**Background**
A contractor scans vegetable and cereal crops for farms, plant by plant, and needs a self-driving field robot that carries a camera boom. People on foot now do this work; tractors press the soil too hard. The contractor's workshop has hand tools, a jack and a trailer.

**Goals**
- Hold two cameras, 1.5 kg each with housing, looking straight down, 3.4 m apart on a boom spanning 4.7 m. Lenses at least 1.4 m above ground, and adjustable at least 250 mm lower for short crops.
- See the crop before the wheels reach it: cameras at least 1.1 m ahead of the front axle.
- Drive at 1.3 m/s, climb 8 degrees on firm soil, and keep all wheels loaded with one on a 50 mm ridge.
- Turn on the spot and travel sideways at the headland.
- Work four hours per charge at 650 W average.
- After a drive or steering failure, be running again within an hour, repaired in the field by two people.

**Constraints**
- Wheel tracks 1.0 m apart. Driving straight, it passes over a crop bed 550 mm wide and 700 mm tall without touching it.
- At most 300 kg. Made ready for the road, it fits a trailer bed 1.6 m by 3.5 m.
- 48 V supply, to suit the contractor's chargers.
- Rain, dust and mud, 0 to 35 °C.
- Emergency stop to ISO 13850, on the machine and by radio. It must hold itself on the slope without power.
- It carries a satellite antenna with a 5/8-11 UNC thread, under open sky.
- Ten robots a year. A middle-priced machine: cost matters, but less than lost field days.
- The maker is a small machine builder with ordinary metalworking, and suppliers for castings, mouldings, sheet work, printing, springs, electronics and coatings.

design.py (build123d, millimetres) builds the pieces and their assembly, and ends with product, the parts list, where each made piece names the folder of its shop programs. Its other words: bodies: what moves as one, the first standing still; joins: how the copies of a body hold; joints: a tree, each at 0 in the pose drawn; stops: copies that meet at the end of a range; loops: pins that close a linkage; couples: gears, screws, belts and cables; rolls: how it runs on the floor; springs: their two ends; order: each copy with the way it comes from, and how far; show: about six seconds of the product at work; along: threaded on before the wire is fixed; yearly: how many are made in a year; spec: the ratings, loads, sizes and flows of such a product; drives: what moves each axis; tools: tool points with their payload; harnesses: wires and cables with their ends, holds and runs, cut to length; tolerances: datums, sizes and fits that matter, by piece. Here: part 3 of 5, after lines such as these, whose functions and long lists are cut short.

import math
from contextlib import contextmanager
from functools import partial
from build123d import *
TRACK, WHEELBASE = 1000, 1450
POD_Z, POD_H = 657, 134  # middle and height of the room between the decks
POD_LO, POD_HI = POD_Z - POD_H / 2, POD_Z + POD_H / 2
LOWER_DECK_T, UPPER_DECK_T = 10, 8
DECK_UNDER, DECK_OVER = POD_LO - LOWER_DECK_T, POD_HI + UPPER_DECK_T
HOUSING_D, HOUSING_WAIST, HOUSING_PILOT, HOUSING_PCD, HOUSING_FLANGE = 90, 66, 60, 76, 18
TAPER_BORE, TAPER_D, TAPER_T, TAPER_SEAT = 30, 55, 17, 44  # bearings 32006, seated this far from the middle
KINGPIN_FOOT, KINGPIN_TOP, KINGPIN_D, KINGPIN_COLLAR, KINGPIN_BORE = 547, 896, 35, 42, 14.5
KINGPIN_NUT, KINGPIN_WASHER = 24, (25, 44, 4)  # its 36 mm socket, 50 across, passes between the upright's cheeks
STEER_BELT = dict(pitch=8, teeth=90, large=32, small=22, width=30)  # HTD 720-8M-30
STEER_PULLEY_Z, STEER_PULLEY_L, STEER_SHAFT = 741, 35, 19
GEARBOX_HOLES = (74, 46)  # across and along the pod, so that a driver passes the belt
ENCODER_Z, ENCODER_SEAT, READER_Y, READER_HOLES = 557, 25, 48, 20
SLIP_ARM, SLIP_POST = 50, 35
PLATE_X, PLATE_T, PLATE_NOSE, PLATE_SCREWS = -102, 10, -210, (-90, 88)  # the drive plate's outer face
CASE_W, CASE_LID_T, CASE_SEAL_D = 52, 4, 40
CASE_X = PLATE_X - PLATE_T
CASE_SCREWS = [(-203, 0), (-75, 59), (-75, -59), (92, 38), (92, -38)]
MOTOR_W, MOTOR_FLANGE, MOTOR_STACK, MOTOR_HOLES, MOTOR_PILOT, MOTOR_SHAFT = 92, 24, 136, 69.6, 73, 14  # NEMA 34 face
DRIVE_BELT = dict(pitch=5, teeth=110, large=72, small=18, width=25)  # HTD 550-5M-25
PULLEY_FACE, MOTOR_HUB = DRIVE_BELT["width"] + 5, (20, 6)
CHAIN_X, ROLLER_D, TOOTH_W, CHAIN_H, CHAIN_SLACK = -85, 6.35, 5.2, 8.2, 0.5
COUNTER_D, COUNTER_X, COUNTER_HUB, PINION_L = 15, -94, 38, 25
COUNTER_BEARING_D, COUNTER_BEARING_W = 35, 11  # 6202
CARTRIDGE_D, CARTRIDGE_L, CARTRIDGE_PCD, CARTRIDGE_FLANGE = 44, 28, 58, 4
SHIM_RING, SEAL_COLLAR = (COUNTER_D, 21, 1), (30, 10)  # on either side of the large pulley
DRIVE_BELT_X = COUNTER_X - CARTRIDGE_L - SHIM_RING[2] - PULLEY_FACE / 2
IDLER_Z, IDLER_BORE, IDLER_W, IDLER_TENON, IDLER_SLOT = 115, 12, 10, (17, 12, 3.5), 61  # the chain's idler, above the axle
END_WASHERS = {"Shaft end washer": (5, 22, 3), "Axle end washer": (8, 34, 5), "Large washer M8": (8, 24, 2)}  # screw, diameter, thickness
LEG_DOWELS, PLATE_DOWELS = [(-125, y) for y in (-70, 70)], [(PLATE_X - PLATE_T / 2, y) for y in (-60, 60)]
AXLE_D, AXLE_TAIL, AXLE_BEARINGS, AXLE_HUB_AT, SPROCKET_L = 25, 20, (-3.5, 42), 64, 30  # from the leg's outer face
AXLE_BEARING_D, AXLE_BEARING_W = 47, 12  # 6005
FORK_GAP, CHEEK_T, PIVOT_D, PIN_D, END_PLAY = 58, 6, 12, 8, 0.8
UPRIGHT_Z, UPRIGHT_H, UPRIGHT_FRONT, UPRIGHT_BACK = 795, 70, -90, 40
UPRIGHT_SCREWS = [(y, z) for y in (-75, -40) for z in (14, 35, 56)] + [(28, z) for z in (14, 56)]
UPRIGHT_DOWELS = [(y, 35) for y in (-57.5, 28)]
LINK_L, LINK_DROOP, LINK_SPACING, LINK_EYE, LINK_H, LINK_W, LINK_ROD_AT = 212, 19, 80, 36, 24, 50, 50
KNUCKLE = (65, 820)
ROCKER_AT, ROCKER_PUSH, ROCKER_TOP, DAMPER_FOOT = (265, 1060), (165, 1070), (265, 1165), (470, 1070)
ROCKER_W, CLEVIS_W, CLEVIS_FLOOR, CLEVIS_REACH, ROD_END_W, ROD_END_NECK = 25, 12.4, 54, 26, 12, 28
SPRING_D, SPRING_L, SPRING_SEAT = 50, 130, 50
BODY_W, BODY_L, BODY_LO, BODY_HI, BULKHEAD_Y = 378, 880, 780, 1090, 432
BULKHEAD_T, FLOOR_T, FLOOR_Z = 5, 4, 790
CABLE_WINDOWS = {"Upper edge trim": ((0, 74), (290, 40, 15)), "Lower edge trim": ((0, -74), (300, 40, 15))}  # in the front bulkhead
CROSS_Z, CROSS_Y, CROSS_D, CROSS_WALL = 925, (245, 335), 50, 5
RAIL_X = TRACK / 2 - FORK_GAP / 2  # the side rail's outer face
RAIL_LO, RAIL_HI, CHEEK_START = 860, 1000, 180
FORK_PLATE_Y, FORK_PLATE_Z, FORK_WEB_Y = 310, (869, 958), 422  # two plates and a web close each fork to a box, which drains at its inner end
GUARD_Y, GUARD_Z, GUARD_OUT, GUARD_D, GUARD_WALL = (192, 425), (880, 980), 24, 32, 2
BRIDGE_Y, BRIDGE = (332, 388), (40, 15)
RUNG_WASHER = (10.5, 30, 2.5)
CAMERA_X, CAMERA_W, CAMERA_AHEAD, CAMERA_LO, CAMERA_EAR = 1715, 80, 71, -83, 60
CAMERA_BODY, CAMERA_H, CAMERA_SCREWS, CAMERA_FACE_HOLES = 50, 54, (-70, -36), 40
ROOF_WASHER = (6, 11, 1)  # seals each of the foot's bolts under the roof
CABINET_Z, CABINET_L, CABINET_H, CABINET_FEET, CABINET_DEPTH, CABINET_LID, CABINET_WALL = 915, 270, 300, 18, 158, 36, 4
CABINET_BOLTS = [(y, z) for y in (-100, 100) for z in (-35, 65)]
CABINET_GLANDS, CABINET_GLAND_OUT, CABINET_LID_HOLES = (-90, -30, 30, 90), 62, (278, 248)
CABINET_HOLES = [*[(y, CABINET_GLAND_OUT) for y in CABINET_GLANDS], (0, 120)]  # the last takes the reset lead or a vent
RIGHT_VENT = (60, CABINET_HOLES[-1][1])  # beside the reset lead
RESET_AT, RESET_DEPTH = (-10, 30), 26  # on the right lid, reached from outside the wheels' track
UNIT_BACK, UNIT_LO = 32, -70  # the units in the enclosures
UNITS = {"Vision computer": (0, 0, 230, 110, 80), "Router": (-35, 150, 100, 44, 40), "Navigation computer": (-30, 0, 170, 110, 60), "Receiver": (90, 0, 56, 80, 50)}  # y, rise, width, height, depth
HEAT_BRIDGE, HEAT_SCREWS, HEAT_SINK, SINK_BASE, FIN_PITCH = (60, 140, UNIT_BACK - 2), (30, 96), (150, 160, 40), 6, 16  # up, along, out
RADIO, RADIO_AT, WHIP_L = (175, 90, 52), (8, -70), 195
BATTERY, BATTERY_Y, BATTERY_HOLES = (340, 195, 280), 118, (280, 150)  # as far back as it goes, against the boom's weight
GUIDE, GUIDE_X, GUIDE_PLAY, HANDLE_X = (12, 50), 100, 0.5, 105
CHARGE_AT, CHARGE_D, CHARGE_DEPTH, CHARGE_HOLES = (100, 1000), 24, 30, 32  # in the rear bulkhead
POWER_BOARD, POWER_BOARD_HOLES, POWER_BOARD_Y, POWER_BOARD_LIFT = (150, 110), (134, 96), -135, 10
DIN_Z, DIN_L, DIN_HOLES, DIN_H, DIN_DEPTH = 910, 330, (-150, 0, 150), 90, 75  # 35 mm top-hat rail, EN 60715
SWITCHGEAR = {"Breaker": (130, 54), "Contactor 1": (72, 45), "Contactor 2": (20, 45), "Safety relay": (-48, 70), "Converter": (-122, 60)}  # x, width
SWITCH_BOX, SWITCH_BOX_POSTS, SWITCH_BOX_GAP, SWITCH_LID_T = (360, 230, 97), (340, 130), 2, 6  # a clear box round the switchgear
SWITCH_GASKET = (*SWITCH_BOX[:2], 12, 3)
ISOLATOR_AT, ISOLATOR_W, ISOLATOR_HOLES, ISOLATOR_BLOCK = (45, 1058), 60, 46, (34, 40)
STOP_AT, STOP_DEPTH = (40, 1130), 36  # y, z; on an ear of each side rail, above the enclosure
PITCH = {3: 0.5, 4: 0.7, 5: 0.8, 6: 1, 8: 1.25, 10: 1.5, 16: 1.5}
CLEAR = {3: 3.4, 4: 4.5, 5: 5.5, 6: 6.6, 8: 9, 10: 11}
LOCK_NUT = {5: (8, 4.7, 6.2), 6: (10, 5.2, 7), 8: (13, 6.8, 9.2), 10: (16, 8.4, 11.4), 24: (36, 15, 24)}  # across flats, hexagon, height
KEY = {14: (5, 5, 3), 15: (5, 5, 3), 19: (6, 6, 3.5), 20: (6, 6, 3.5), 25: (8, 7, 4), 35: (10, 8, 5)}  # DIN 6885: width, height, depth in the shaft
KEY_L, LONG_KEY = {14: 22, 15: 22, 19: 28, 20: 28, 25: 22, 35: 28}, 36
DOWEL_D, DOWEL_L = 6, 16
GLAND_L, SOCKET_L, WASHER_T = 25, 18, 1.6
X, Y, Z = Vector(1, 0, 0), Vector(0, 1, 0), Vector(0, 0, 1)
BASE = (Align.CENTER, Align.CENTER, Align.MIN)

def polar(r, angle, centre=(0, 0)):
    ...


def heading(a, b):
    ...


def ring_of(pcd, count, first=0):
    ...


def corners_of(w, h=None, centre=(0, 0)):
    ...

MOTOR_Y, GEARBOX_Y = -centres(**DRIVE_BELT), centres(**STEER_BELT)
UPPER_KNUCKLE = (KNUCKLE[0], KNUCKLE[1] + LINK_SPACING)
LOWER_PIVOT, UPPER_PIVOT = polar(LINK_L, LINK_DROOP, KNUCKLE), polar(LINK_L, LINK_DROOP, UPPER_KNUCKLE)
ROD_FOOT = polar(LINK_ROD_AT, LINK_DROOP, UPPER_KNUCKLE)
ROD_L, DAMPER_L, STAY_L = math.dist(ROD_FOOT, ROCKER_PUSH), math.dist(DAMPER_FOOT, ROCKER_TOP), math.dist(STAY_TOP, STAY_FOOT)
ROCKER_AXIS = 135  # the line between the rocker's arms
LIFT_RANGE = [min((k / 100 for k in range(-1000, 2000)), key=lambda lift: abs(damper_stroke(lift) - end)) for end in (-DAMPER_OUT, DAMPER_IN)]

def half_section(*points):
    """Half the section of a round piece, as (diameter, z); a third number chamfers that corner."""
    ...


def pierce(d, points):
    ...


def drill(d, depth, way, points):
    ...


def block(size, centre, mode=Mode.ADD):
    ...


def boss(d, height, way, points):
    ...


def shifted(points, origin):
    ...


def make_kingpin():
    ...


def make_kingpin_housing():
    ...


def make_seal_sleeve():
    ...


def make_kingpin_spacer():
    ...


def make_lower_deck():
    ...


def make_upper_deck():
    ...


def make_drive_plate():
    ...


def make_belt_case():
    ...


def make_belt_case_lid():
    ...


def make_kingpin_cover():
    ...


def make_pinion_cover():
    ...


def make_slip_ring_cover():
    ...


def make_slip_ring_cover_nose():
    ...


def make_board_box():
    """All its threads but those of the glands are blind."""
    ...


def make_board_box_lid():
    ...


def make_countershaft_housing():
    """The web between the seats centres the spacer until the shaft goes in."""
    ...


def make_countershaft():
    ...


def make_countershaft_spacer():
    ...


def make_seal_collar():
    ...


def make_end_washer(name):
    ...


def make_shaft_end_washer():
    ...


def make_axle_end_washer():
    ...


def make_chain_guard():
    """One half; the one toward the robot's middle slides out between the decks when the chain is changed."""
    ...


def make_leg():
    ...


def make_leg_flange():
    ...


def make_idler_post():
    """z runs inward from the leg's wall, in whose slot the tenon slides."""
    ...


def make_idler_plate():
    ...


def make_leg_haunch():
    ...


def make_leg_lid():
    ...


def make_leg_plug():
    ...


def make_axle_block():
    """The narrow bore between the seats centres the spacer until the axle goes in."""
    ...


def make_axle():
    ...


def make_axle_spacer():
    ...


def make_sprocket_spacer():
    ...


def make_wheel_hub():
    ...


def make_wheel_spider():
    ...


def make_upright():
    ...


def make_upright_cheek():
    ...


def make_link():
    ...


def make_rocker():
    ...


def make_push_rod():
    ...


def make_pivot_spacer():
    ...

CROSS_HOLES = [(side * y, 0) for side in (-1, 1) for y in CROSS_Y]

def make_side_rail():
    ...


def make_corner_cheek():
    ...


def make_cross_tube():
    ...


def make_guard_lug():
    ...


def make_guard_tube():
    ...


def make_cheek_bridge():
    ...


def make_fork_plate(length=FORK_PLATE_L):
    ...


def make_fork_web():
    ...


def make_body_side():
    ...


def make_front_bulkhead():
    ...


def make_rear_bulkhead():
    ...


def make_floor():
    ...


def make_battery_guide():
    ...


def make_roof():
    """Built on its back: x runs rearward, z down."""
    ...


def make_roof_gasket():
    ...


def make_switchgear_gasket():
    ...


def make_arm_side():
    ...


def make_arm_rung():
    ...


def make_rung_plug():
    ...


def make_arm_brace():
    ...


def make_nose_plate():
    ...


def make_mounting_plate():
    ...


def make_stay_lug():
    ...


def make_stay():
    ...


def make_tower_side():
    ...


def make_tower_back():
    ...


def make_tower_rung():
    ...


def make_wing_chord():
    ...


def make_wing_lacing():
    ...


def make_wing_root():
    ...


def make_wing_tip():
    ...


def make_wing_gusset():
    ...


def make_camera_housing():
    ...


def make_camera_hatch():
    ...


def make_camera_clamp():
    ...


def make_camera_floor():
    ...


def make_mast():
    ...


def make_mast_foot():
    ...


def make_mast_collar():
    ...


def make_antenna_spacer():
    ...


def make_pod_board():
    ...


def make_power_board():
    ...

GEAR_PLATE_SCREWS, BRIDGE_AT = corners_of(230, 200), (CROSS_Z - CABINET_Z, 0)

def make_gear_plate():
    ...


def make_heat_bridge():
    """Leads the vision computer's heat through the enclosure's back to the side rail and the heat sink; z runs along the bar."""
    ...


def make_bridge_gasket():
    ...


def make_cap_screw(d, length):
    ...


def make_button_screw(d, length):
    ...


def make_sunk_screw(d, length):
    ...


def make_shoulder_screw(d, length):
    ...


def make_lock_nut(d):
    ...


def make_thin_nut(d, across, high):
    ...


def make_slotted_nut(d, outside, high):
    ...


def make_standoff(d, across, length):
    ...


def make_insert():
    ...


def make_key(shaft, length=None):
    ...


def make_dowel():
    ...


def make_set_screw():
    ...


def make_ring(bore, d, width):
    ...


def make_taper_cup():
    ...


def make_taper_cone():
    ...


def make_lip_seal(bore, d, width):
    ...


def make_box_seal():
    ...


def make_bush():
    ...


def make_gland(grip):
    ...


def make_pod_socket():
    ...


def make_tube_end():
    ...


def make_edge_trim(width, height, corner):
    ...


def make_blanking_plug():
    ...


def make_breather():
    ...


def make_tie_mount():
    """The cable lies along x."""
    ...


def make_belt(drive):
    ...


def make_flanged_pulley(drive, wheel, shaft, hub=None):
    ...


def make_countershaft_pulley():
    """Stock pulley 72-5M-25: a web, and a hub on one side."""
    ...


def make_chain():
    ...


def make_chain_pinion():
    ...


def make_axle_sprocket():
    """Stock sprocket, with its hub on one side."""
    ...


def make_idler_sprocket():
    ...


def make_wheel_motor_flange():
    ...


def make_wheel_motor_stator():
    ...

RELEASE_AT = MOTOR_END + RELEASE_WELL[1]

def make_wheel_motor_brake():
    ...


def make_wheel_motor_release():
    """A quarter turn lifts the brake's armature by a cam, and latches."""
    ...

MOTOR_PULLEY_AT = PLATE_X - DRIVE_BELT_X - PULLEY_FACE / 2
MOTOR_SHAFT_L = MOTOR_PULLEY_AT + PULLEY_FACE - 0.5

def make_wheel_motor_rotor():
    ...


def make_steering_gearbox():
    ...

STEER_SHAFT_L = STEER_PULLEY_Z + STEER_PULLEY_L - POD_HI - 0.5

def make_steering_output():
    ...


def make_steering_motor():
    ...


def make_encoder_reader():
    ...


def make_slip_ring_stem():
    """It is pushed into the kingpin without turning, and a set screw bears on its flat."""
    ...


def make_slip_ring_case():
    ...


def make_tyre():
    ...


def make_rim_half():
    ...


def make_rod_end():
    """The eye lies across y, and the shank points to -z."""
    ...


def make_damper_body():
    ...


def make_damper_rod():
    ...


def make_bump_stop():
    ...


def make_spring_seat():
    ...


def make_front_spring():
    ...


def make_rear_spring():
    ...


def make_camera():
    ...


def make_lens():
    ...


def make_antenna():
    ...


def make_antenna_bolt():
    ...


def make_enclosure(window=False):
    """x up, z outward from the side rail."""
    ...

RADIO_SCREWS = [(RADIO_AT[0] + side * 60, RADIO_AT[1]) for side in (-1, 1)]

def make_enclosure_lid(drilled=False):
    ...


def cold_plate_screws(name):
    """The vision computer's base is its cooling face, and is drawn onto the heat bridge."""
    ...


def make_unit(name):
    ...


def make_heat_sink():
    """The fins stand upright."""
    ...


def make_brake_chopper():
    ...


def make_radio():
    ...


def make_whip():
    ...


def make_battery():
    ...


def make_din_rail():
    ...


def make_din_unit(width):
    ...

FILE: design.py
def make_isolator():
    with BuildPart() as isolator:
        Box(ISOLATOR_W, ISOLATOR_W, 55, align=BASE)
        fillet(isolator.edges().filter_by(Axis.Z), 5)
        with BuildSketch():  # its terminals lie behind the bulkhead
            RectangleRounded(ISOLATOR_BLOCK[0], ISOLATOR_BLOCK[0], 4)
        extrude(amount=-ISOLATOR_BLOCK[1])
        drill(5, 10, Z, [(*p, 0) for p in corners_of(ISOLATOR_HOLES)])
        boss(50, 8, Z, [(0, 0, 55)])
        block((12, 48, 18), (0, 0, 72))
    return isolator.part


def make_switchgear_box():
    """Its back is cut out to a flange, which seals on the bulkhead; the posts' feet set the gasket's squeeze."""
    (width, height, depth), flange, posts = SWITCH_BOX, SWITCH_GASKET[2], corners_of(*SWITCH_BOX_POSTS)
    with BuildPart() as box:
        for wall, length in ((CABINET_WALL, depth - SWITCH_BOX_GAP), (flange, CABINET_WALL)):
            with BuildSketch(Plane.XY.offset(SWITCH_BOX_GAP)):
                RectangleRounded(width, height, 8)
                RectangleRounded(width - 2 * wall, height - 2 * wall, 4, mode=Mode.SUBTRACT)
                with Locations(*posts):
                    Circle(7)
            extrude(amount=length)
        boss(9, SWITCH_BOX_GAP, Z, [(*p, 0) for p in posts])
        drill(5, 12, Z, [(*p, 0) for p in posts])
        drill(5, 14, -Z, [(*p, depth) for p in posts])
    return box.part


def make_switchgear_lid():
    with BuildPart() as lid:
        with BuildSketch():
            RectangleRounded(*SWITCH_BOX[:2], 8)
            pierce(CLEAR[5], corners_of(*SWITCH_BOX_POSTS))
        extrude(amount=SWITCH_LID_T)
    return lid.part


def make_charging_socket():
    with BuildPart() as socket:
        with BuildSketch():
            RectangleRounded(CHARGE_HOLES + 10, CHARGE_HOLES + 10, 5)
            pierce(CLEAR[4], corners_of(CHARGE_HOLES))
        extrude(amount=4)
        revolve(half_section((0, -CHARGE_DEPTH), (CHARGE_D, -CHARGE_DEPTH), (CHARGE_D, 6), (32, 6), (32, 20, 2), (0, 20)), Axis.Z)
    return socket.part


def make_reset_button():
    with BuildPart() as button:
        revolve(half_section((0, -RESET_DEPTH), (21, -RESET_DEPTH), (21, -13), (22, -13), (22, 0), (28, 0), (28, 3, 1), (18, 3), (18, 2), (0, 2)), Axis.Z)
    return button.part


def make_stop_button():
    with BuildPart() as button:
        revolve(half_section((0, -STOP_DEPTH), (12, -STOP_DEPTH), (12, -24), (21, -24), (21, -14), (22, -14), (22, 0), (30, 0), (30, 10), (22, 12), (22, 20), (40, 22), (40, 32, 2), (24, 36), (0, 37)), Axis.Z)
    return button.part


# ---- Parts list
ALLOY, SHEET_ALLOY, SOFT_ALLOY, SHAFT_STEEL = "aluminium 6061-T6", "aluminium 5052-H32", "aluminium 6061-T4", "alloy steel 42CrMo4"
ORANGE, GREY_ANODISED, STAINLESS = "#f2741f plastic", "grey anodised", "stainless steel"


def made(maker, material=ALLOY, finish="aluminium"):
    return maker, {"folder": maker.__name__.removeprefix("make_"), "material": material, "finish": finish}


def bought(maker, name, material=None, finish=None, grams=None, threads=None):
    entry = {"bought": name, "material": material, "finish": finish, "grams": grams, "threads": threads}
    return maker, {key: value for key, value in entry.items() if value is not None}


def threads(d, length, way, points, pitch=None, male=False):
    return [{"male": male, "d": d, "pitch": pitch or PITCH[d], "from": list(p), "to": list(Vector(p) + way * length)} for p in points]


ORIGIN = [(0, 0, 0)]
WHEEL_MOTOR = "brushless servo motor NEMA 34, 48 V 300 W, 4 N m, 8 N m peak, 700 rpm, IP65, with CAN drive, STO input, encoder and 8 N m spring-applied brake with latching hand release"
STEERING_UNIT = "servo actuator 48 V 100 W 3000 rpm with CAN drive, STO input and encoder, on a strain wave gearbox size 17, 100:1, 24 N m, IP65"
TAPER_BEARING = "taper roller bearing 32006, 30 x 55 x 17"
ENCODER = "magnetic encoder ring and reader 50, bore 25, absolute 14 bit, 3.3 V, IP67"
SLIP_RING = "slip ring 38 mm, IP65, with a socket in its 18 mm stem, 2 x 15 A and 3 x 2 A, 60 V"
IDLER = "idler sprocket 06B-1, 15 teeth, with sealed ball bearing, bore 12"
DAMPER = "coil-over damper 244 x 44, with hydraulic rebound stop and rubber bump stop"
ENCLOSURE = "polycarbonate enclosure 300 x 270 x 175, IP66, drilled to order"
ENCLOSURE_THREADS = (threads(6, 14, Z, [(z, y, 0) for y, z in CABINET_BOLTS]) + threads(5, 14, -Z, [(*p, CABINET_DEPTH) for p in corners_of(*CABINET_LID_HOLES)])
                     + threads(4, 8.8, -Z, [(*p, UNIT_BACK - 2) for p in GEAR_PLATE_SCREWS]) + threads(16, CABINET_WALL, X, [(-CABINET_H / 2, *p) for p in CABINET_HOLES]))
CLEAR_BOX = "clear polycarbonate enclosure 360 x 230 x 100, IP66, machined to order"
# The ball bearings are the sealed kind with C3 play (2RS C3)
# The screws are ordered with a nylon locking patch (DIN 267-28), which their standard's name doesn't say
CAP_SCREWS = [(3, 6), (3, 8), (4, 8), (4, 12), (4, 20), (5, 12), (5, 16), (5, 55), (5, 65), (6, 16), (6, 20), (6, 25), (8, 20), (8, 25), (8, 30)]
BUTTON_SCREWS = [(4, 10), (5, 6), (5, 12), (5, 60), (6, 10), (8, 12), (8, 16), (8, 20), (10, 25), (10, 30)]

PIECES = {
    "Floor": made(make_floor),
    "Front bulkhead": made(make_front_bulkhead),
    "Rear bulkhead": made(make_rear_bulkhead),
    "Body side": made(make_body_side),
    "Cross tube": made(make_cross_tube),
    "Side rail": made(make_side_rail),
    "Corner cheek": made(make_corner_cheek),
    "Fork plate": made(make_fork_plate),
    "Fork web": made(make_fork_web),
    "Cheek bridge": made(make_cheek_bridge),
    "Guard lug": made(make_guard_lug),
    "Guard tube": made(make_guard_tube),
    "Roof": made(make_roof, SHEET_ALLOY),
    "Link": made(make_link),
    "Upright": made(make_upright),
    "Upright cheek": made(make_upright_cheek),
    "Push rod": made(make_push_rod),
    "Rocker": made(make_rocker),
    "Pivot spacer": made(make_pivot_spacer),
    "Front spring": made(make_front_spring, "spring steel", "#c8202a paint"),
    "Rear spring": made(make_rear_spring, "spring steel", "#c8202a paint"),
    "Kingpin": made(make_kingpin, SHAFT_STEEL, "zinc steel"),
    "Kingpin housing": made(make_kingpin_housing),
    "Seal sleeve": made(make_seal_sleeve, "stainless steel 303", STAINLESS),
    "Kingpin spacer": made(make_kingpin_spacer),
    "Lower deck": made(make_lower_deck),
    "Upper deck": made(make_upper_deck),
    "Drive plate": made(make_drive_plate),
    "Countershaft housing": made(make_countershaft_housing),
    "Countershaft": made(make_countershaft, SHAFT_STEEL, "zinc steel"),
    "Countershaft spacer": made(make_countershaft_spacer, "stainless steel 303", STAINLESS),
    "Shaft end washer": made(make_shaft_end_washer, "stainless steel 304", STAINLESS),
    "Chain guard": made(make_chain_guard, "PA12", "black plastic"),
    "Belt case": made(make_belt_case, "PA12", ORANGE),
    "Belt case lid": made(make_belt_case_lid),
    "Kingpin cover": made(make_kingpin_cover, "PA12", ORANGE),
    "Pinion cover": made(make_pinion_cover, "PA12", ORANGE),
    "Slip ring cover": made(make_slip_ring_cover, "PA12", ORANGE),
    "Board box": made(make_board_box),
    "Board box lid": made(make_board_box_lid, ALLOY, GREY_ANODISED),
    "Pod board": made(make_pod_board, "FR4", "green"),
    "Leg": made(make_leg),
    "Leg flange": made(make_leg_flange),
    "Leg haunch": made(make_leg_haunch, SHEET_ALLOY),
    "Leg lid": made(make_leg_lid),
    "Leg plug": made(make_leg_plug, "PA12", "grey plastic"),
    "Axle block": made(make_axle_block),
    "Axle": made(make_axle, SHAFT_STEEL, "zinc steel"),
    "Axle spacer": made(make_axle_spacer, "stainless steel 303", STAINLESS),
    "Wheel hub": made(make_wheel_hub, SHAFT_STEEL, "black zinc steel"),
    "Wheel spider": made(make_wheel_spider, ALLOY, "black anodised"),
    "Arm side": made(make_arm_side),
    "Arm rung": made(make_arm_rung),
    "Rung plug": made(make_rung_plug),
    "Arm brace": made(make_arm_brace, SOFT_ALLOY),
    "Nose plate": made(make_nose_plate),
    "Mounting plate": made(make_mounting_plate),
    "Stay lug": made(make_stay_lug),
    "Stay": made(make_stay),
    "Tower side": made(make_tower_side),
    "Tower back": made(make_tower_back),
    "Tower rung": made(make_tower_rung),
    "Wing root": made(make_wing_root),
    "Wing chord": made(make_wing_chord),
    "Wing lacing": made(make_wing_lacing, SOFT_ALLOY),
    "Wing gusset": made(make_wing_gusset),
    "Wing tip": made(make_wing_tip),
    "Camera housing": made(make_camera_housing, "PA12", ORANGE),
    "Camera clamp": made(make_camera_clamp, "PA12", ORANGE),
    "Camera floor": made(make_camera_floor, "PA12", ORANGE),
    "Mast": made(make_mast, ALLOY, "white paint"),
    "Mast foot": made(make_mast_foot),
    "Mast collar": made(make_mast_collar, "PA12", ORANGE),
    "Power board": made(make_power_board, "FR4", "green"),
    "Gear plate": made(make_gear_plate, SHEET_ALLOY),
    "Axle end washer": made(make_axle_end_washer, "stainless steel 304", STAINLESS),
    "Idler post": made(make_idler_post, "stainless steel 303", STAINLESS),
    "Idler plate": made(make_idler_plate, "stainless steel 304", STAINLESS),
    "Sprocket spacer": made(make_sprocket_spacer, "stainless steel 303", STAINLESS),
    "Seal collar": made(make_seal_collar, "stainless steel 303", STAINLESS),
    "Slip ring cover nose": made(make_slip_ring_cover_nose, "PA12", ORANGE),
    "Camera hatch": made(make_camera_hatch, "PA12", ORANGE),
    "Antenna spacer": made(make_antenna_spacer),
    "Battery guide": made(make_battery_guide),
    "Heat bridge": made(make_heat_bridge),
    "Bridge gasket": made(make_bridge_gasket, "foam", "black rubber"),
    "Roof gasket": made(make_roof_gasket, "foam", "black rubber"),
    "Switchgear gasket": made(make_switchgear_gasket, "foam", "black rubber"),

    "Tyre": bought(make_tyre, "pneumatic block-tread tyre 4.00-10 with inner tube, 450 x 104, 200 kg", "rubber", "black rubber", 2800),
    "Rim half": bought(make_rim_half, "half of a split scooter rim 2.50-10", "aluminium", "aluminium", 560),
    "Wheel motor flange": bought(make_wheel_motor_flange, WHEEL_MOTOR, "aluminium", "aluminium", 400, threads(6, 14, -Z, [(*p, 0) for p in corners_of(MOTOR_HOLES)])),
    "Wheel motor stator": bought(make_wheel_motor_stator, WHEEL_MOTOR, "aluminium", "black paint", 2600),
    "Wheel motor brake": bought(make_wheel_motor_brake, WHEEL_MOTOR, "aluminium", "aluminium", 750),
    "Wheel motor release": bought(make_wheel_motor_release, WHEEL_MOTOR, "aluminium", "dark grey paint", 12),
    "Wheel motor rotor": bought(make_wheel_motor_rotor, WHEEL_MOTOR, "steel", "steel", 1150, threads(5, 14, -Z, [(0, 0, MOTOR_SHAFT_L)])),
    "Motor pulley": bought(partial(make_flanged_pulley, DRIVE_BELT, "small", MOTOR_SHAFT, MOTOR_HUB), "timing pulley HTD 5M, 18 teeth, 25 mm belt, bore 14, keyway", "steel", "zinc steel", 100),
    "Countershaft pulley": bought(make_countershaft_pulley, "timing pulley HTD 5M, 72 teeth, 25 mm belt, bore 15, keyway", "aluminium", "aluminium", 720),
    "Drive belt": bought(partial(make_belt, DRIVE_BELT), "timing belt HTD 5M, 25 wide, endless, 550 long, 110 teeth", "rubber", "black rubber", 47),
    "Chain pinion": bought(make_chain_pinion, "sprocket 06B-1, 11 teeth, hardened, grooved hub, bore 15, keyway 5", "steel C45", "steel", 95),
    "Axle sprocket": bought(make_axle_sprocket, "sprocket 06B-1, 29 teeth, hardened, bore 20, keyway 6", "steel C45", "steel", 700),
    "Idler sprocket": bought(make_idler_sprocket, IDLER, "steel C45", "zinc steel", 60),

    "Idler bearing ring": bought(partial(make_ring, IDLER_BORE, 17, IDLER_W), IDLER, "bearing steel 100Cr6", "ground steel", 9),
    "Chain": bought(make_chain, "roller chain 06B-1, simplex, with oil-impregnated sintered bushes, 112 pitches", "steel", "blackened steel", 440),
    "Steering gearbox": bought(make_steering_gearbox, STEERING_UNIT, "aluminium", "aluminium", 750, threads(6, 15, -Z, [(y, x, 0) for x, y in corners_of(*GEARBOX_HOLES)])),
    "Steering motor": bought(make_steering_motor, STEERING_UNIT, "aluminium", "black paint", 850),
    "Steering output": bought(make_steering_output, STEERING_UNIT, "steel", "steel", 400, threads(8, 20, -Z, [(0, 0, STEER_SHAFT_L)])),
    "Steering pulley": bought(partial(make_flanged_pulley, STEER_BELT, "small", STEER_SHAFT), "timing pulley HTD 8M, 22 teeth, 30 mm belt, bore 19, keyway", "aluminium", "aluminium", 175),
    "Kingpin pulley": bought(partial(make_flanged_pulley, STEER_BELT, "large", KINGPIN_D), "timing pulley HTD 8M, 32 teeth, 30 mm belt, bore 35, keyway", "aluminium", "aluminium", 355),
    "Steering belt": bought(partial(make_belt, STEER_BELT), "timing belt HTD 8M, 30 wide, endless, 720 long, 90 teeth", "rubber", "black rubber", 120),
    "Taper bearing outer ring": bought(make_taper_cup, TAPER_BEARING, "bearing steel 100Cr6", "ground steel", 56),
    "Taper bearing inner ring": bought(make_taper_cone, TAPER_BEARING, "bearing steel 100Cr6", "ground steel", 114),
    "Axle bearing outer ring": bought(partial(make_ring, 32.1, AXLE_BEARING_D, AXLE_BEARING_W), "BEARING 6005"),
    "Axle bearing inner ring": bought(partial(make_ring, AXLE_D, 32, AXLE_BEARING_W), "BEARING 6005"),
    "Countershaft bearing outer ring": bought(partial(make_ring, 21.5, COUNTER_BEARING_D, COUNTER_BEARING_W), "BEARING 6202"),
    "Countershaft bearing inner ring": bought(partial(make_ring, COUNTER_D, 21.4, COUNTER_BEARING_W), "BEARING 6202"),
    "Kingpin seal": bought(partial(make_lip_seal, KINGPIN_COLLAR, TAPER_D, 7), "rotary shaft seal 42 x 55 x 7, type A, nbr", "rubber", "black rubber", 14),
    "Axle seal": bought(partial(make_lip_seal, 30, 47, 7), "rotary shaft seal 30 x 47 x 7, type A, nbr", "rubber", "black rubber", 16),
    "Case seal": bought(partial(make_lip_seal, 30, CASE_SEAL_D, 4), "rotary shaft seal 30 x 40 x 4, springless, nbr", "rubber", "black rubber", 6),
    "Box seal": bought(make_box_seal, "O-ring 230 x 2, nbr", "rubber", "black rubber", 3),
    "Bearing nut": bought(partial(make_slotted_nut, 30, 44, 10), "self-locking slotted nut M30 x 1.5", "steel", "zinc steel", 50, threads(30, 10, Z, ORIGIN, 1.5)),
    "Kingpin nut": bought(partial(make_lock_nut, KINGPIN_NUT), "self-locking hexagon nut DIN 985 M24 x 1.5", "steel", "zinc steel", 115, threads(KINGPIN_NUT, 24, Z, ORIGIN, 1.5)),
    "Kingpin washer": bought(partial(make_ring, *KINGPIN_WASHER), "ISO7089 M24", finish="zinc steel"),
    "Encoder ring": bought(partial(make_ring, ENCODER_SEAT, 50, 10), ENCODER, "steel", "black", 90),
    "Encoder reader": bought(make_encoder_reader, ENCODER, "PA6", "black plastic", 25),
    "Slip ring stem": bought(make_slip_ring_stem, SLIP_RING, "stainless steel", STAINLESS, 70),
    "Slip ring case": bought(make_slip_ring_case, SLIP_RING, "aluminium", "black paint", 70),
    "Pod socket": bought(make_pod_socket, "M12 power panel connector, L-coded, 5 pins, 63 V 16 A, IP67, front mounting M16 x 1.5, with leads", "brass", "nickel", 28, threads(16, 10, -Z, ORIGIN, male=True)),
    "Slip ring post": bought(partial(make_standoff, 4, 7, SLIP_POST), "male-female hexagon standoff M4 x 35 + 6, 7 across flats", "stainless steel", STAINLESS, 11,
                             threads(4, 6, -Z, ORIGIN, male=True) + threads(4, 9, -Z, [(0, 0, SLIP_POST)])),
    "Board post": bought(partial(make_standoff, 3, 5.5, POWER_BOARD_LIFT), "male-female hexagon standoff M3 x 10 + 6, 5.5 across flats", "stainless steel", STAINLESS, 2,
                         threads(3, 6, -Z, ORIGIN, male=True) + threads(3, 7, -Z, [(0, 0, POWER_BOARD_LIFT)])),
    "Key 5": bought(partial(make_key, 15), "parallel key DIN6885 A 5 x 5 x 22", "steel C45", "steel", 4),
    "Long key 5": bought(partial(make_key, 15, LONG_KEY), "parallel key DIN6885 A 5 x 5 x 36", "steel C45", "steel", 7),
    "Key 6": bought(partial(make_key, 20), "parallel key DIN6885 A 6 x 6 x 28", "steel C45", "steel", 8),
    "Key 8": bought(partial(make_key, 25), "parallel key DIN6885 A 8 x 7 x 22", "steel C45", "steel", 9),
    "Key 10": bought(partial(make_key, 35), "parallel key DIN6885 A 10 x 8 x 28", "steel C45", "steel", 16),
    "Large washer M8": bought(partial(make_end_washer, "Large washer M8"), "large washer ISO 7093 M8, 24 x 2", "stainless steel", STAINLESS, 6),
    "Large washer M10": bought(partial(make_ring, *RUNG_WASHER), "large washer ISO 7093 M10, 30 x 2.5", "stainless steel", STAINLESS, 12),
    "Shim ring": bought(partial(make_ring, SHIM_RING[0] + 0.1, *SHIM_RING[1:]), "shim ring DIN 988 15 x 21 x 1", "steel", "steel", 1.3),
    "Dowel": bought(make_dowel, "ISO2338 6x16", finish=STAINLESS),
    "Set screw M4x4": bought(make_set_screw, "ISO4026 M4x4", finish=STAINLESS),
    "Washer M6": bought(partial(make_ring, 6.4, 12, WASHER_T), "ISO7089 M6", finish=STAINLESS),
    "Sealing washer": bought(partial(make_ring, 5.2, 10, 1), "bonded sealing washer M5, 10 x 1", "stainless steel", STAINLESS, 0.4),
    "Roof sealing washer": bought(partial(make_ring, *ROOF_WASHER), "bonded sealing washer M6, 11 x 1, nbr lip", "stainless steel", STAINLESS, 0.4),
    "Pivot bush": bought(make_bush, "flanged composite bush 12 x 14 x 12, flange 20", "mild steel strip with sintered bronze and PTFE lining", "tin-plated steel", 4.9),
    "Rod end": bought(make_rod_end, "rod end M8, male, bore 8", "stainless steel", STAINLESS, 36, threads(8, 25, Z, [(0, 0, -42)], male=True)),
    "Rod end nut": bought(partial(make_thin_nut, 8, 13, 4), "ISO4035 M8", finish=STAINLESS),
    "Damper body": bought(make_damper_body, DAMPER, "aluminium", "black paint", 260),
    "Damper rod": bought(make_damper_rod, DAMPER, "stainless steel", "chrome", 130, threads(26, 13, Z, [(0, 0, SPRING_SEAT + SPRING_L - 6)], 1, True)),
    "Bump stop": bought(make_bump_stop, DAMPER, "rubber", "black rubber", 6),
    "Spring seat": bought(make_spring_seat, "threaded spring seat M26 x 1 for a coil-over", "aluminium", "black paint", 25, threads(26, 10, Z, [(0, 0, -5)], 1)),
    "Pivot screw": bought(partial(make_shoulder_screw, 12, 70), "shoulder screw ISO 7379 12 x 70, M10, hardened and ground", "steel", "black zinc steel", 88, threads(10, 16, -Z, [(0, 0, -70)], male=True)),
    "Link pin": bought(partial(make_shoulder_screw, 8, LINK_W), "shoulder screw ISO 7379 8 x 50, M6, hardened and ground", "steel", "black zinc steel", 27, threads(6, 11, -Z, [(0, 0, -LINK_W)], male=True)),
    "Rocker pin": bought(partial(make_shoulder_screw, 8, ROCKER_W), "shoulder screw ISO 7379 8 x 25, M6, hardened and ground", "steel", "black zinc steel", 17, threads(6, 11, -Z, [(0, 0, -ROCKER_W)], male=True)),
    "Camera": bought(make_camera, "global-shutter camera, 20 megapixels, GigE with PoE, 5 W, C mount, IP67", "aluminium", "black paint", 240,
                     threads(25.4, 8, Z, ORIGIN, 0.794) + threads(3, 7, Z, [(*p, 0) for p in corners_of(CAMERA_FACE_HOLES)])
                     + threads(4, 8, -X, [(CAMERA_BODY / 2, 0, h - CAMERA_LO) for h in CAMERA_SCREWS])),
    "Camera lens": bought(make_lens, "sealed wide-angle C-mount lens 6 mm, 100 degrees, IP67, with a face seal at its mount", "aluminium", "black paint", 210, threads(25.4, 4, Z, ORIGIN, 0.794, True)),
    "Insert": bought(make_insert, "INSERT M4x8"),
    "Antenna": bought(make_antenna, "multi-band GNSS survey antenna, 170 mm, 5/8-11 UNC", "ASA", "#e8e8e0 plastic", 450, threads(15.875, 23, Z, ORIGIN, 2.309)),
    "Antenna bolt": bought(make_antenna_bolt, "hexagon bolt 5/8-11 UNC x 1 3/4", "stainless steel", STAINLESS, 100, threads(15.875, 44.45, -Z, ORIGIN, 2.309, True)),
    "Enclosure": bought(make_enclosure, ENCLOSURE + ": base", "PC", "#e4e7e8 plastic", 1300, ENCLOSURE_THREADS + threads(16, CABINET_WALL, X, [(-CABINET_H / 2, *RIGHT_VENT)])),
    "Vision enclosure": bought(partial(make_enclosure, window=True), ENCLOSURE + ": base with a cut-out", "PC", "#e4e7e8 plastic", 1260, ENCLOSURE_THREADS),
    "Left enclosure lid": bought(make_enclosure_lid, ENCLOSURE + ": lid with gasket", "PC", "#e4e7e8 plastic", 550),
    "Right enclosure lid": bought(partial(make_enclosure_lid, drilled=True), ENCLOSURE + ": lid with gasket and three holes", "PC", "#e4e7e8 plastic", 550),
    **{name: bought(partial(make_unit, name), text, "aluminium", "dark grey paint", grams,
                    threads(4, 10, Z, [(0, side * (UNITS[name][2] / 2 - 10), 0) for side in (-1, 1)]) + threads(5, 14, Z, cold_plate_screws(name)))
       for name, text, grams in (("Vision computer", "fanless vision computer 24 V 50 W, cooled through its base, with PoE ports and a removable 4 TB drive", 2200), ("Router", "4G and Wi-Fi router, PoE, 5 W", 200),
                                 ("Navigation computer", "fanless computer 24 V 20 W with CAN port and 24 V inputs and outputs", 1100), ("Receiver", "RTK GNSS receiver with inertial unit, USB, 2 W", 220))},
    "Heat sink": bought(make_heat_sink, "extruded heat sink 160 x 150 x 40, 0.7 K/W, drilled to order", "aluminium", "black anodised", 730),
    "Brake chopper": bought(make_brake_chopper, "brake chopper with finned resistor and thermal cut-out, switching at 56 V, 8 A, IP65", "aluminium", "black anodised", 1700,
                            threads(5, 14, Z, [(*p, 0) for p in corners_of(*HEAT_SCREWS)])),
    "Radio stop": bought(make_radio, "radio emergency stop receiver 24 V 3 W, two channels, IP66", "ASA", "#e0b410 plastic", 550, threads(5, 10, Z, [(*p, 0) for p in shifted(RADIO_SCREWS, RADIO_AT)])),
    "Radio aerial": bought(make_whip, "radio emergency stop receiver 24 V 3 W, two channels, IP66", "ASA", "black plastic", 25),
    "Battery": bought(make_battery, "lithium-ion battery 48 V 66 Ah, 3170 Wh, IP65, with management and protection board, thermistors, handles, fused charging port and 50 A fuse", "aluminium", "#d8d8d2 paint", 27000,
                      threads(8, 18, Z, [(*p, 0) for p in corners_of(*BATTERY_HOLES)])),
    "Switchgear rail": bought(make_din_rail, "top-hat rail 35 x 7.5, 330 long", "aluminium", "aluminium", 45),
    **{name: bought(partial(make_din_unit, SWITCHGEAR[name][1]), text + ", for top-hat rail", "PA6", "light grey plastic", grams)
       for name, text, grams in (("Breaker", "circuit breaker block 60 V DC, 40 A and 6 A", 380), ("Contactor 1", "two-pole safety contactor 60 V DC 63 A, mirror contact, coil 24 V, channel 1", 500),
                                 ("Contactor 2", "two-pole safety contactor 60 V DC 63 A, mirror contact, coil 24 V, channel 2", 500),
                                 ("Safety relay", "safety relay 24 V 4 W, three two-channel inputs, permit input, monitored reset, contactor feedback, three 6 A outputs, status output", 350),
                                 ("Converter", "DC converter 48 V to 24 V, 240 W, three fused outputs", 700))},
    "Switchgear box": bought(make_switchgear_box, CLEAR_BOX + ": base", "PC", "clear", 600, threads(5, 12, Z, [(*p, 0) for p in corners_of(*SWITCH_BOX_POSTS)])
                             + threads(5, 14, -Z, [(*p, SWITCH_BOX[2]) for p in corners_of(*SWITCH_BOX_POSTS)])),
    "Switchgear lid": bought(make_switchgear_lid, CLEAR_BOX + ": flat lid with gasket", "PC", "clear", 590),
    "Isolator": bought(make_isolator, "two-pole battery isolator switch 60 V DC 63 A, IP66 with panel gasket, rear terminals", "PA6", "red plastic", 260,
                       threads(5, 10, Z, [(*p, 0) for p in corners_of(ISOLATOR_HOLES)])),
    "Charging socket": bought(make_charging_socket, "two-pole flanged charging socket 60 V 20 A, IP67, with gasket and cap", "PA6", "black plastic", 45),
    "Reset button": bought(make_reset_button, "flush push button, 22 mm body, momentary, 1 NO, IP67, with lead", "PA6", "blue plastic", 25, threads(22, 13, -Z, ORIGIN, 1.5, True)),
    "Stop button": bought(make_stop_button, "one-piece latching mushroom stop switch, 22 mm body, 2 NC, IP67 front and back, M12 connector", "PA6", "red plastic", 56, threads(22, 13, -Z, ORIGIN, 1.5, True)),
    "Stop button nut": bought(partial(make_thin_nut, 22, 27, 6), "panel lock nut M22 x 1.5", "PA6", "grey plastic", 4, threads(22, 6, Z, ORIGIN, 1.5)),
    "Drive cable gland": bought(partial(make_gland, 8.2), "GLAND M16", finish="black plastic"),
    "Signal cable gland": bought(partial(make_gland, 6.2), "GLAND M16", finish="black plastic"),
    **{name: bought(partial(make_edge_trim, *window), f"U-section edge trim for 5 mm plate, EPDM, {round(2 * (window[0] + window[1]) - 1.7 * window[2])} long", "rubber", "black rubber")
       for name, (_, window) in CABLE_WINDOWS.items()},
    "Tube end plug": bought(make_tube_end, f"push-in end plug for round tube {CROSS_D} x {CROSS_WALL}", "LDPE", "light grey plastic", 9),
    "Blanking plug": bought(make_blanking_plug, "blanking plug M16 x 1.5", "PA6", "black plastic", 2, threads(16, 6, -Z, ORIGIN, male=True)),
    "Breather": bought(make_breather, "breather and drain plug M16 x 1.5, IP66", "PA6", "grey plastic", 3, threads(16, 4, -Z, ORIGIN, male=True)),
    "Tie mount": bought(make_tie_mount, "self-adhesive cable tie mount 28 x 28", "PA6", "black plastic", 2),
    **{f"Nylon patch cap screw M{d}x{length}": bought(partial(make_cap_screw, d, length), f"ISO4762 M{d}x{length}", finish=STAINLESS) for d, length in CAP_SCREWS},
    **{f"Nylon patch button screw M{d}x{length}": bought(partial(make_button_screw, d, length), f"ISO7380 M{d}x{length}", finish="black zinc steel" if d == 10 else STAINLESS) for d, length in BUTTON_SCREWS},
    "Countersunk screw M6x25": bought(partial(make_sunk_screw, 6, 25), "ISO10642 M6x25", finish=STAINLESS),
    **{f"Lock nut M{d}": bought(partial(make_lock_nut, d), f"ISO7040 M{d}", finish=STAINLESS) for d in LOCK_NUT if d != KINGPIN_NUT},
}

# ---- Places, joins and order of assembly
PLACES = {name: [] for name in PIECES}
BODIES, JOINS, ORDER = {"chassis": []}, [], []
JOINTS, LOOPS, STOPS, SPRINGS, DRIVES, WHEELS, TOOLS = [], [], [], [], [], [], []
COUPLES = []
NAMED = {}  # the copies that the wiring refers to
open_steps = [ORDER]


class Side:
    """A corner or a side of the robot. Where it is a mirror image, each piece is turned over its own plane of symmetry."""

    def __init__(self, name="", x=1, y=1, origin=(0, 0, 0)):
        self.name, self.x, self.y, self.origin, self.body = name, x, y, Vector(origin), None

    def way(self, v):
        v = Vector(v)
        return Vector(self.x * v.X, self.y * v.Y, v.Z)

    def point(self, p):
        return self.origin + self.way(p)

    def along(self, p, z, x=None):
        """For a piece that is symmetric about its own xz plane."""
        return Plane(self.point(p), x_dir=self.way(x or (Y if abs(z.Z) > 0.9 else Z)), z_dir=self.way(z)).location

    def flat(self, p, x, y):
        """For a piece that is symmetric about its own xy plane."""
        return Plane(self.point(p), x_dir=self.way(x), z_dir=self.way(x).cross(self.way(y))).location

    def called(self, part):
        return f"{self.name} {part}".strip()

    def copy(self, piece, place, body=None):
        PLACES[piece].append(place)
        name = f"{piece}-{len(PLACES[piece])}"
        BODIES.setdefault(self.called(body or self.body) if body or self.body else "chassis", []).append(name)
        return name

    def step(self, copies, way=None, travel=100, **more):
        open_steps[-1].append({"put": list(copies), **({"from": list(self.way(way).normalized()), "travel": travel} if way else {}), **more})
        return list(copies)

    def put(self, piece, place, way=None, travel=100, body=None, **joins):
        """One copy as a step of its own; joins name the copies it is pressed, welded or glued to."""
        name, = self.step([self.copy(piece, place, body)], way, travel)
        JOINS.extend([name, other, kind] for kind, others in joins.items() for other in ([others] if isinstance(others, str) else others))
        return name

    def fasten(self, piece, points, way, travel=None, body=None):
        """Screws, nuts, washers or glands, which come from the side that their heads face."""
        length = int(piece.rpartition("x")[2]) if "screw M" in piece else 15
        return self.step([self.copy(piece, self.along(p, way), body) for p in points], way, travel or length + 15)

    def bolt(self, screw, d, points, way, grip, travel=None, body=None):
        self.fasten(screw, points, way, travel, body)
        self.fasten(f"Lock nut M{d}", [Vector(p) - way * grip for p in points], -way, 22, body)

    @contextmanager
    def group(self, name, way=None, travel=100, **more):
        """What is built aside first."""
        open_steps.append([])
        yield
        steps = open_steps.pop()
        open_steps[-1].append({"group": self.called(name), "steps": steps})
        self.step(["@" + self.called(name)], way, travel, **more)

    def joint(self, name, kind, on, moves, at, axis, **more):
        JOINTS.append({"name": self.called(name), "type": kind, "on": self.called(on) if on else "chassis", "moves": self.called(moves), "at": list(self.point(at)), "axis": list(axis), **more})


MIDDLE, LEFT, RIGHT = Side(), Side("left"), Side("right", -1)
CORNERS = [Side(f"{end} {hand}", x, y, (x * TRACK / 2, -y * WHEELBASE / 2, 0)) for end, y in (("front", 1), ("rear", -1)) for hand, x in (("left", 1), ("right", -1))]


def slope(angle):
    return Vector(0, *polar(1, angle))


def place_chassis():
    """TIG-welded in a jig, with 6 mm fillets at the forks."""
    m, cheek = MIDDLE, RAIL_X + FORK_GAP + CHEEK_T
    floor = m.put("Floor", m.flat((0, 0, FLOOR_Z - FLOOR_T / 2), X, Y))
    for way, reach, places in ((X, BATTERY[0] / 2, (0,)), (Y, BATTERY[1] / 2, (-GUIDE_X, GUIDE_X))):
        for out, x in ((out, x) for out in (way, -way) for x in places):
            m.put("Battery guide", m.flat(Vector(x, BATTERY_Y, FLOOR_Z) + out * (reach + GUIDE_PLAY), out, Z), Z, weld=floor)
    ends = [m.put(name, m.flat((0, end * (BULKHEAD_Y - BULKHEAD_T / 2), DIN_Z), X, Z), Z, weld=floor) for name, end in (("Front bulkhead", -1), ("Rear bulkhead", 1))]
    sides = [s.put("Body side", s.flat(((BODY_W - CHEEK_T) / 2, 0, CROSS_Z), Y, Z), X, weld=[floor, *ends]) for s in (LEFT, RIGHT)]
    NAMED["left body side"], NAMED["right body side"] = sides
    tubes = {y: m.put("Cross tube", m.along((-cheek - CHEEK_T, y, CROSS_Z), X), X, 800, weld=sides) for y, _ in CROSS_HOLES}
    for s in (LEFT, RIGHT):
        rail = NAMED[s.called("rail")] = s.put("Side rail", s.flat((RAIL_X - CHEEK_T / 2, 0, CROSS_Z), Y, Z), X, weld=tubes.values())
        for end in (-1, 1):
            c = Side("", s.x, end)
            box = [c.put("Fork plate", c.flat((TRACK / 2, FORK_PLATE_Y, z), Y, X), X, weld=rail) for z in FORK_PLATE_Z]  # they set the fork's gap
            web = c.put("Fork web", c.flat((TRACK / 2, FORK_WEB_Y, sum(FORK_PLATE_Z) / 2), Z, X), X, weld=[rail, *box])
            plate = c.put("Corner cheek", c.flat((cheek - CHEEK_T / 2, 0, CROSS_Z), Y, Z), X, weld=[*[tubes[end * y] for y in CROSS_Y], *box, web])
            for y in BRIDGE_Y:
                c.put("Cheek bridge", c.along((TRACK / 2, y, RAIL_HI + BRIDGE[1] / 2), X, Y), Z, weld=[rail, plate])
            lugs = [c.put("Guard lug", c.flat((cheek, y, (RAIL_LO + RAIL_HI) / 2), X, Z), X, weld=plate) for y in GUARD_Y]
            NAMED[s.name, end] = [c.put("Guard tube", c.along((cheek + GUARD_OUT, GUARD_Y[0] + CHEEK_T / 2, z), Y), X, weld=lugs) for z in GUARD_Z]
    for s in (LEFT, RIGHT):
        for y, tube in tubes.items():
            s.put("Tube end plug", s.along((cheek + CHEEK_T, y, CROSS_Z), X), X, 40, press=tube)


def put_dowels(c, host, points, way, proud=DOWEL_L / 2):
    for p in points:
        c.put("Dowel", c.along(Vector(p) + way * proud, -way), way, 30, press=host)


def place_suspension(c):
    across, outside = c.way(-Y).cross(Z), FORK_GAP / 2 + CHEEK_T
    link, rod, damper = slope(LINK_DROOP), slope(heading(ROD_FOOT, ROCKER_PUSH)), slope(heading(DAMPER_FOOT, ROCKER_TOP))

    def bushes(host, eyes, width):
        for eye in eyes:
            for way in (X, -X):
                c.put("Pivot bush", c.along(Vector(0, *eye) + way * width / 2, way), way, 30, press=host)

    def pivot(eye, body=None):
        c.body = body
        c.bolt("Pivot screw", 10, [(outside, *eye)], X, 2 * outside, 130)

    def spacers(eye):
        c.body = None
        c.step([c.copy("Pivot spacer", c.along(Vector(0, *eye) + way * FORK_GAP / 2, -way)) for way in (X, -X)], Z if eye == ROCKER_AT else Y, 70)

    for c.body, eye, root in (("lower link", KNUCKLE, LOWER_PIVOT), ("upper link", UPPER_KNUCKLE, UPPER_PIVOT)):
        with c.group(c.body, -link):
            bushes(c.put("Link", c.along((0, *eye), X, link)), (eye, root), FORK_GAP - END_PLAY - 2)
        pivot(root)
    c.body = "upright"
    with c.group("upright", -Y):
        upright = c.put("Upright", c.along((0, 0, UPRIGHT_Z), Z, -Y))
        for side in (1, -1):
            put_dowels(c, upright, [(side * FORK_GAP / 2, y, UPRIGHT_Z + z) for y, z in UPRIGHT_DOWELS], X * side, CHEEK_T)
            c.put("Upright cheek", c.flat((side * (outside - CHEEK_T / 2), 0, UPRIGHT_Z), Y, Z), X * side)
            c.fasten("Nylon patch button screw M8x20", [(side * outside, y, UPRIGHT_Z + z) for y, z in UPRIGHT_SCREWS], X * side)
    for eye in (KNUCKLE, UPPER_KNUCKLE):
        pivot(eye, "upright")

    c.body, square, middle = "push rod", X.cross(rod), (Vector(0, *ROD_FOOT) + Vector(0, *ROCKER_PUSH)) / 2
    with c.group("push rod", rod):
        c.put("Push rod", c.along(middle, rod, square))
        for end, way in (("upper", rod), ("lower", -rod)):
            with c.group(end + " rod end", way, 40):
                c.put("Rod end", c.along(middle + way * ROD_L / 2, way, square))
                c.put("Rod end nut", c.along(middle + way * round(ROD_L - 2 * ROD_END_NECK) / 2, way, X), -way, 30)
    c.bolt("Link pin", 6, [(LINK_W / 2, *ROD_FOOT)], X, LINK_W, 80, "upper link")

    c.body = "rocker"
    with c.group("rocker", slope(ROCKER_AXIS - 90), 150):
        bushes(c.put("Rocker", c.flat((0, *ROCKER_AT), slope(ROCKER_AXIS), slope(ROCKER_AXIS + 90))), [ROCKER_AT], ROCKER_W)
    spacers(ROCKER_AT)
    pivot(ROCKER_AT)

    foot, square = Vector(0, *DAMPER_FOOT), X.cross(damper)
    seats = foot + damper * SPRING_SEAT, foot + damper * (SPRING_SEAT + SPRING_L)
    with c.group("damper", slope(ROCKER_AXIS - 90), 150):
        *unit, _ = c.step([c.copy("Damper body", c.along(foot, damper, square), "damper"), c.copy("Damper rod", c.along(foot, damper, square), "damper rod"),
                           c.copy("Bump stop", c.along(seats[1] - damper * 6, damper, square), "damper rod")])
        spring = c.put("Front spring" if c.y > 0 else "Rear spring", c.along(seats[0], damper, square), damper, 200, "damper")
        c.put("Spring seat", c.along(seats[1], damper, square), damper, 80, "damper rod")
    spacers(DAMPER_FOOT)
    pivot(DAMPER_FOOT)
    c.bolt("Rocker pin", 6, [(ROCKER_W / 2, *p) for p in (ROCKER_PUSH, ROCKER_TOP)], X, ROCKER_W, 60, "rocker")

    c.joint("suspension", "hinge", None, "lower link", (0, *LOWER_PIVOT), across, range=LIFT_RANGE, holds_by="load")
    for name, on, moves, at in (("knuckle", "lower link", "upright", KNUCKLE), ("upper link", None, "upper link", UPPER_PIVOT), ("push rod", "upper link", "push rod", ROD_FOOT),
                                ("rocker", None, "rocker", ROCKER_AT), ("damper swing", None, "damper", DAMPER_FOOT)):
        c.joint(name, "hinge", on, moves, (0, *at), across)
    c.joint("damper stroke", "slide", "damper", "damper rod", foot, c.way(-damper))
    LOOPS.extend({"between": [c.called(a), c.called(b)], "at": list(c.point((0, *at))), "axis": list(across)}
                 for a, b, at in (("upper link", "upright", UPPER_KNUCKLE), ("push rod", "rocker", ROCKER_PUSH), ("damper rod", "rocker", ROCKER_TOP)))
    STOPS.extend({"joint": c.called("suspension"), "at": end, "between": unit} for end in LIFT_RANGE)
    SPRINGS.append({"copy": spring, "from": [c.called("damper"), list(c.point(seats[0]))], "to": [c.called("damper rod"), list(c.point(seats[1]))]})


def put_key(c, shaft, d, centre, axis, out, kind="Key"):
    width, _, depth = KEY[d]
    c.put(f"{kind} {width}", c.along(Vector(centre) + out * (d / 2 - depth), axis, out), out, 25, press=shaft)


def end_screw(c, washer, point, way):
    d, _, t = END_WASHERS[washer]
    c.fasten(washer, [point], way, 40)
    c.fasten("Nylon patch cap screw M5x12" if d == 5 else "Nylon patch button screw M8x20", [Vector(point) + way * t], way, 40)


def slot_screws(c, points, way):
    """For a motor that slides to tighten its belt: they are done up with the belt on."""
    c.fasten("Washer M6", points, way)
    c.fasten("Nylon patch cap screw M6x20", [Vector(p) + way * WASHER_T for p in points], way)


def put_bearing(c, name, point, axis, way, housing, body):
    rings = c.step([c.copy(name + " outer ring", c.along(point, axis), "pod"), c.copy(name + " inner ring", c.along(point, axis), body)], way, 60)
    JOINS.append([rings[0], housing, "press"])
    return rings[1]


def place_kingpin(c):
    c.body = "pod"
    housing = c.put("Kingpin housing", c.along((0, 0, POD_Z), Z))
    upper, lower = [c.along(Z * POD_Z + way * TAPER_SEAT, way) for way in (Z, -Z)]
    cones = []
    for place, way in ((upper, Z), (lower, -Z)):
        # Each cup goes in with its cone; the kingpin is then pressed into the upper cone, and slides through the lower one
        cup, cone = c.step([c.copy("Taper bearing outer ring", place), c.copy("Taper bearing inner ring", place, "upright")], way, 50)
        JOINS.append([cup, housing, "press"])
        cones.append(cone)
    kingpin = c.put("Kingpin", c.along((0, 0, KINGPIN_FOOT), Z, -Y), Z, 200, "upright", press=cones[0])
    nut_z = POD_Z - TAPER_SEAT - TAPER_T - 18
    c.put("Seal sleeve", c.along((0, 0, nut_z), Z), -Z, 60, "upright")
    for way in (Z, -Z):
        c.put("Kingpin seal", c.along(Z * POD_Z + way * (POD_H / 2 - 2), way), way, 170, press=housing)
    c.fasten("Bearing nut", [(0, 0, nut_z)], -Z, 40, "upright")
    with c.group("lower deck", -Z):
        deck = c.put("Lower deck", c.flat((0, 0, POD_LO - LOWER_DECK_T / 2), X, Y))
        put_dowels(c, deck, [(*p, POD_LO) for p in PLATE_DOWELS], Z)
        put_dowels(c, deck, [(*p, DECK_UNDER) for p in LEG_DOWELS], -Z)
    c.fasten("Nylon patch cap screw M6x20", [(*p, DECK_UNDER) for p in ring_of(HOUSING_PCD, 4, 45)], -Z)
    return kingpin


def place_drive(c):
    def on_shaft(x, y=0):
        return Vector(x, y, POD_Z)

    def on_plate(x, points):
        return [(x, y, POD_Z + z) for y, z in points]

    with c.group("drive", Z, 340):
        c.put("Drive plate", c.flat(on_shaft(PLATE_X - PLATE_T / 2), Y, Z))
        housing = c.put("Countershaft housing", c.along(on_shaft(COUNTER_X), -X), -X)
        c.fasten("Nylon patch button screw M5x12", on_plate(CASE_X - CARTRIDGE_FLANGE, ring_of(CARTRIDGE_PCD, 4, 45)), -X)
        rings = [put_bearing(c, "Countershaft bearing", on_shaft(COUNTER_X), -X, X, housing, "countershaft")]
        c.body = "countershaft"
        c.put("Countershaft spacer", c.along(on_shaft(COUNTER_X - COUNTER_BEARING_W), -X), -X)
        rings.append(put_bearing(c, "Countershaft bearing", on_shaft(COUNTER_X - CARTRIDGE_L), X, -X, housing, "countershaft"))
        shaft = c.put("Countershaft", c.along(on_shaft(COUNTER_X), -X), X, press=rings)
        pinion_x, pulley_x = CHAIN_X - TOOTH_W / 2, DRIVE_BELT_X + PULLEY_FACE / 2
        c.put("Shim ring", c.along(on_shaft(pulley_x), X), -X)
        put_key(c, shaft, COUNTER_D, on_shaft(pinion_x + (PINION_L - 1) / 2), X, Z)
        put_key(c, shaft, COUNTER_D, on_shaft(pulley_x - COUNTER_HUB / 2), X, Z, "Long key")
        pinion = c.put("Chain pinion", c.along(on_shaft(pinion_x), X), X)
        end_screw(c, "Shaft end washer", on_shaft(pinion_x + PINION_L), X)
        large = c.put("Countershaft pulley", c.along(on_shaft(pulley_x), -X), -X)
        c.put("Seal collar", c.along(on_shaft(pulley_x - COUNTER_HUB), -X), -X)
        end_screw(c, "Shaft end washer", on_shaft(pulley_x - COUNTER_HUB - SEAL_COLLAR[1]), -X)

        c.body, motor = "pod", c.along(on_shaft(PLATE_X, MOTOR_Y), -X, Y)
        _, stator, brake, rotor, release = c.step([*[c.copy("Wheel motor " + part, motor) for part in ("flange", "stator", "brake")], c.copy("Wheel motor rotor", motor, "rotor"),
                                                   c.copy("Wheel motor release", motor, "brake release")], X)
        c.body = "rotor"
        put_key(c, rotor, MOTOR_SHAFT, on_shaft(DRIVE_BELT_X, MOTOR_Y), X, Y)
        small = c.put("Motor pulley", c.along(on_shaft(PLATE_X - MOTOR_PULLEY_AT, MOTOR_Y), -X, Y), -X)
        end_screw(c, "Shaft end washer", on_shaft(PLATE_X - MOTOR_SHAFT_L - 0.5, MOTOR_Y), -X)
        c.body = "pod"
        belt, = c.step([c.copy("Drive belt", c.along(on_shaft(DRIVE_BELT_X), X, -Y))], in_place="wound")  # endless, slid on from the side
        slot_screws(c, on_plate(CASE_X, corners_of(MOTOR_HOLES, centre=(MOTOR_Y, 0))), -X)
        c.put("Belt case", c.flat(on_shaft(CASE_X - CASE_W / 2), Y, Z), -X)
        lid = c.put("Belt case lid", c.flat(on_shaft(CASE_X - CASE_W - CASE_LID_T / 2), Y, Z), -X)
        c.fasten("Nylon patch cap screw M5x65", on_plate(CASE_X - CASE_W - CASE_LID_T, CASE_SCREWS), -X)
        c.put("Case seal", c.along(on_shaft(CASE_X - CASE_W), -X), -X, press=lid)
    c.fasten("Nylon patch cap screw M6x20", [(PLATE_X - PLATE_T / 2, y, DECK_UNDER) for y in PLATE_SCREWS], -Z)

    c.joint("countershaft", "hinge", "pod", "countershaft", on_shaft(COUNTER_X), X)
    c.joint("rotor", "hinge", "pod", "rotor", on_shaft(PLATE_X, MOTOR_Y), X)
    c.joint("brake release", "hinge", "pod", "brake release", on_shaft(PLATE_X - RELEASE_AT, MOTOR_Y), c.way(-X), range=[0, 90], holds_by=[brake, release])
    STOPS.extend({"joint": c.called("brake release"), "at": end, "between": [release, brake]} for end in (0, 90))
    COUPLES.append({"follows": c.called("rotor"), "drive": c.called("countershaft"), "between": [small, large], "belt": belt})
    DRIVES.append({"joint": c.called("wheel"), "by": [stator, rotor], "rated": 38, "peak": 70, "speed": 395, "brake": True})  # 10.55 to 1, at 90 % efficiency
    NAMED[c.called("wheel motor")] = stator
    return pinion
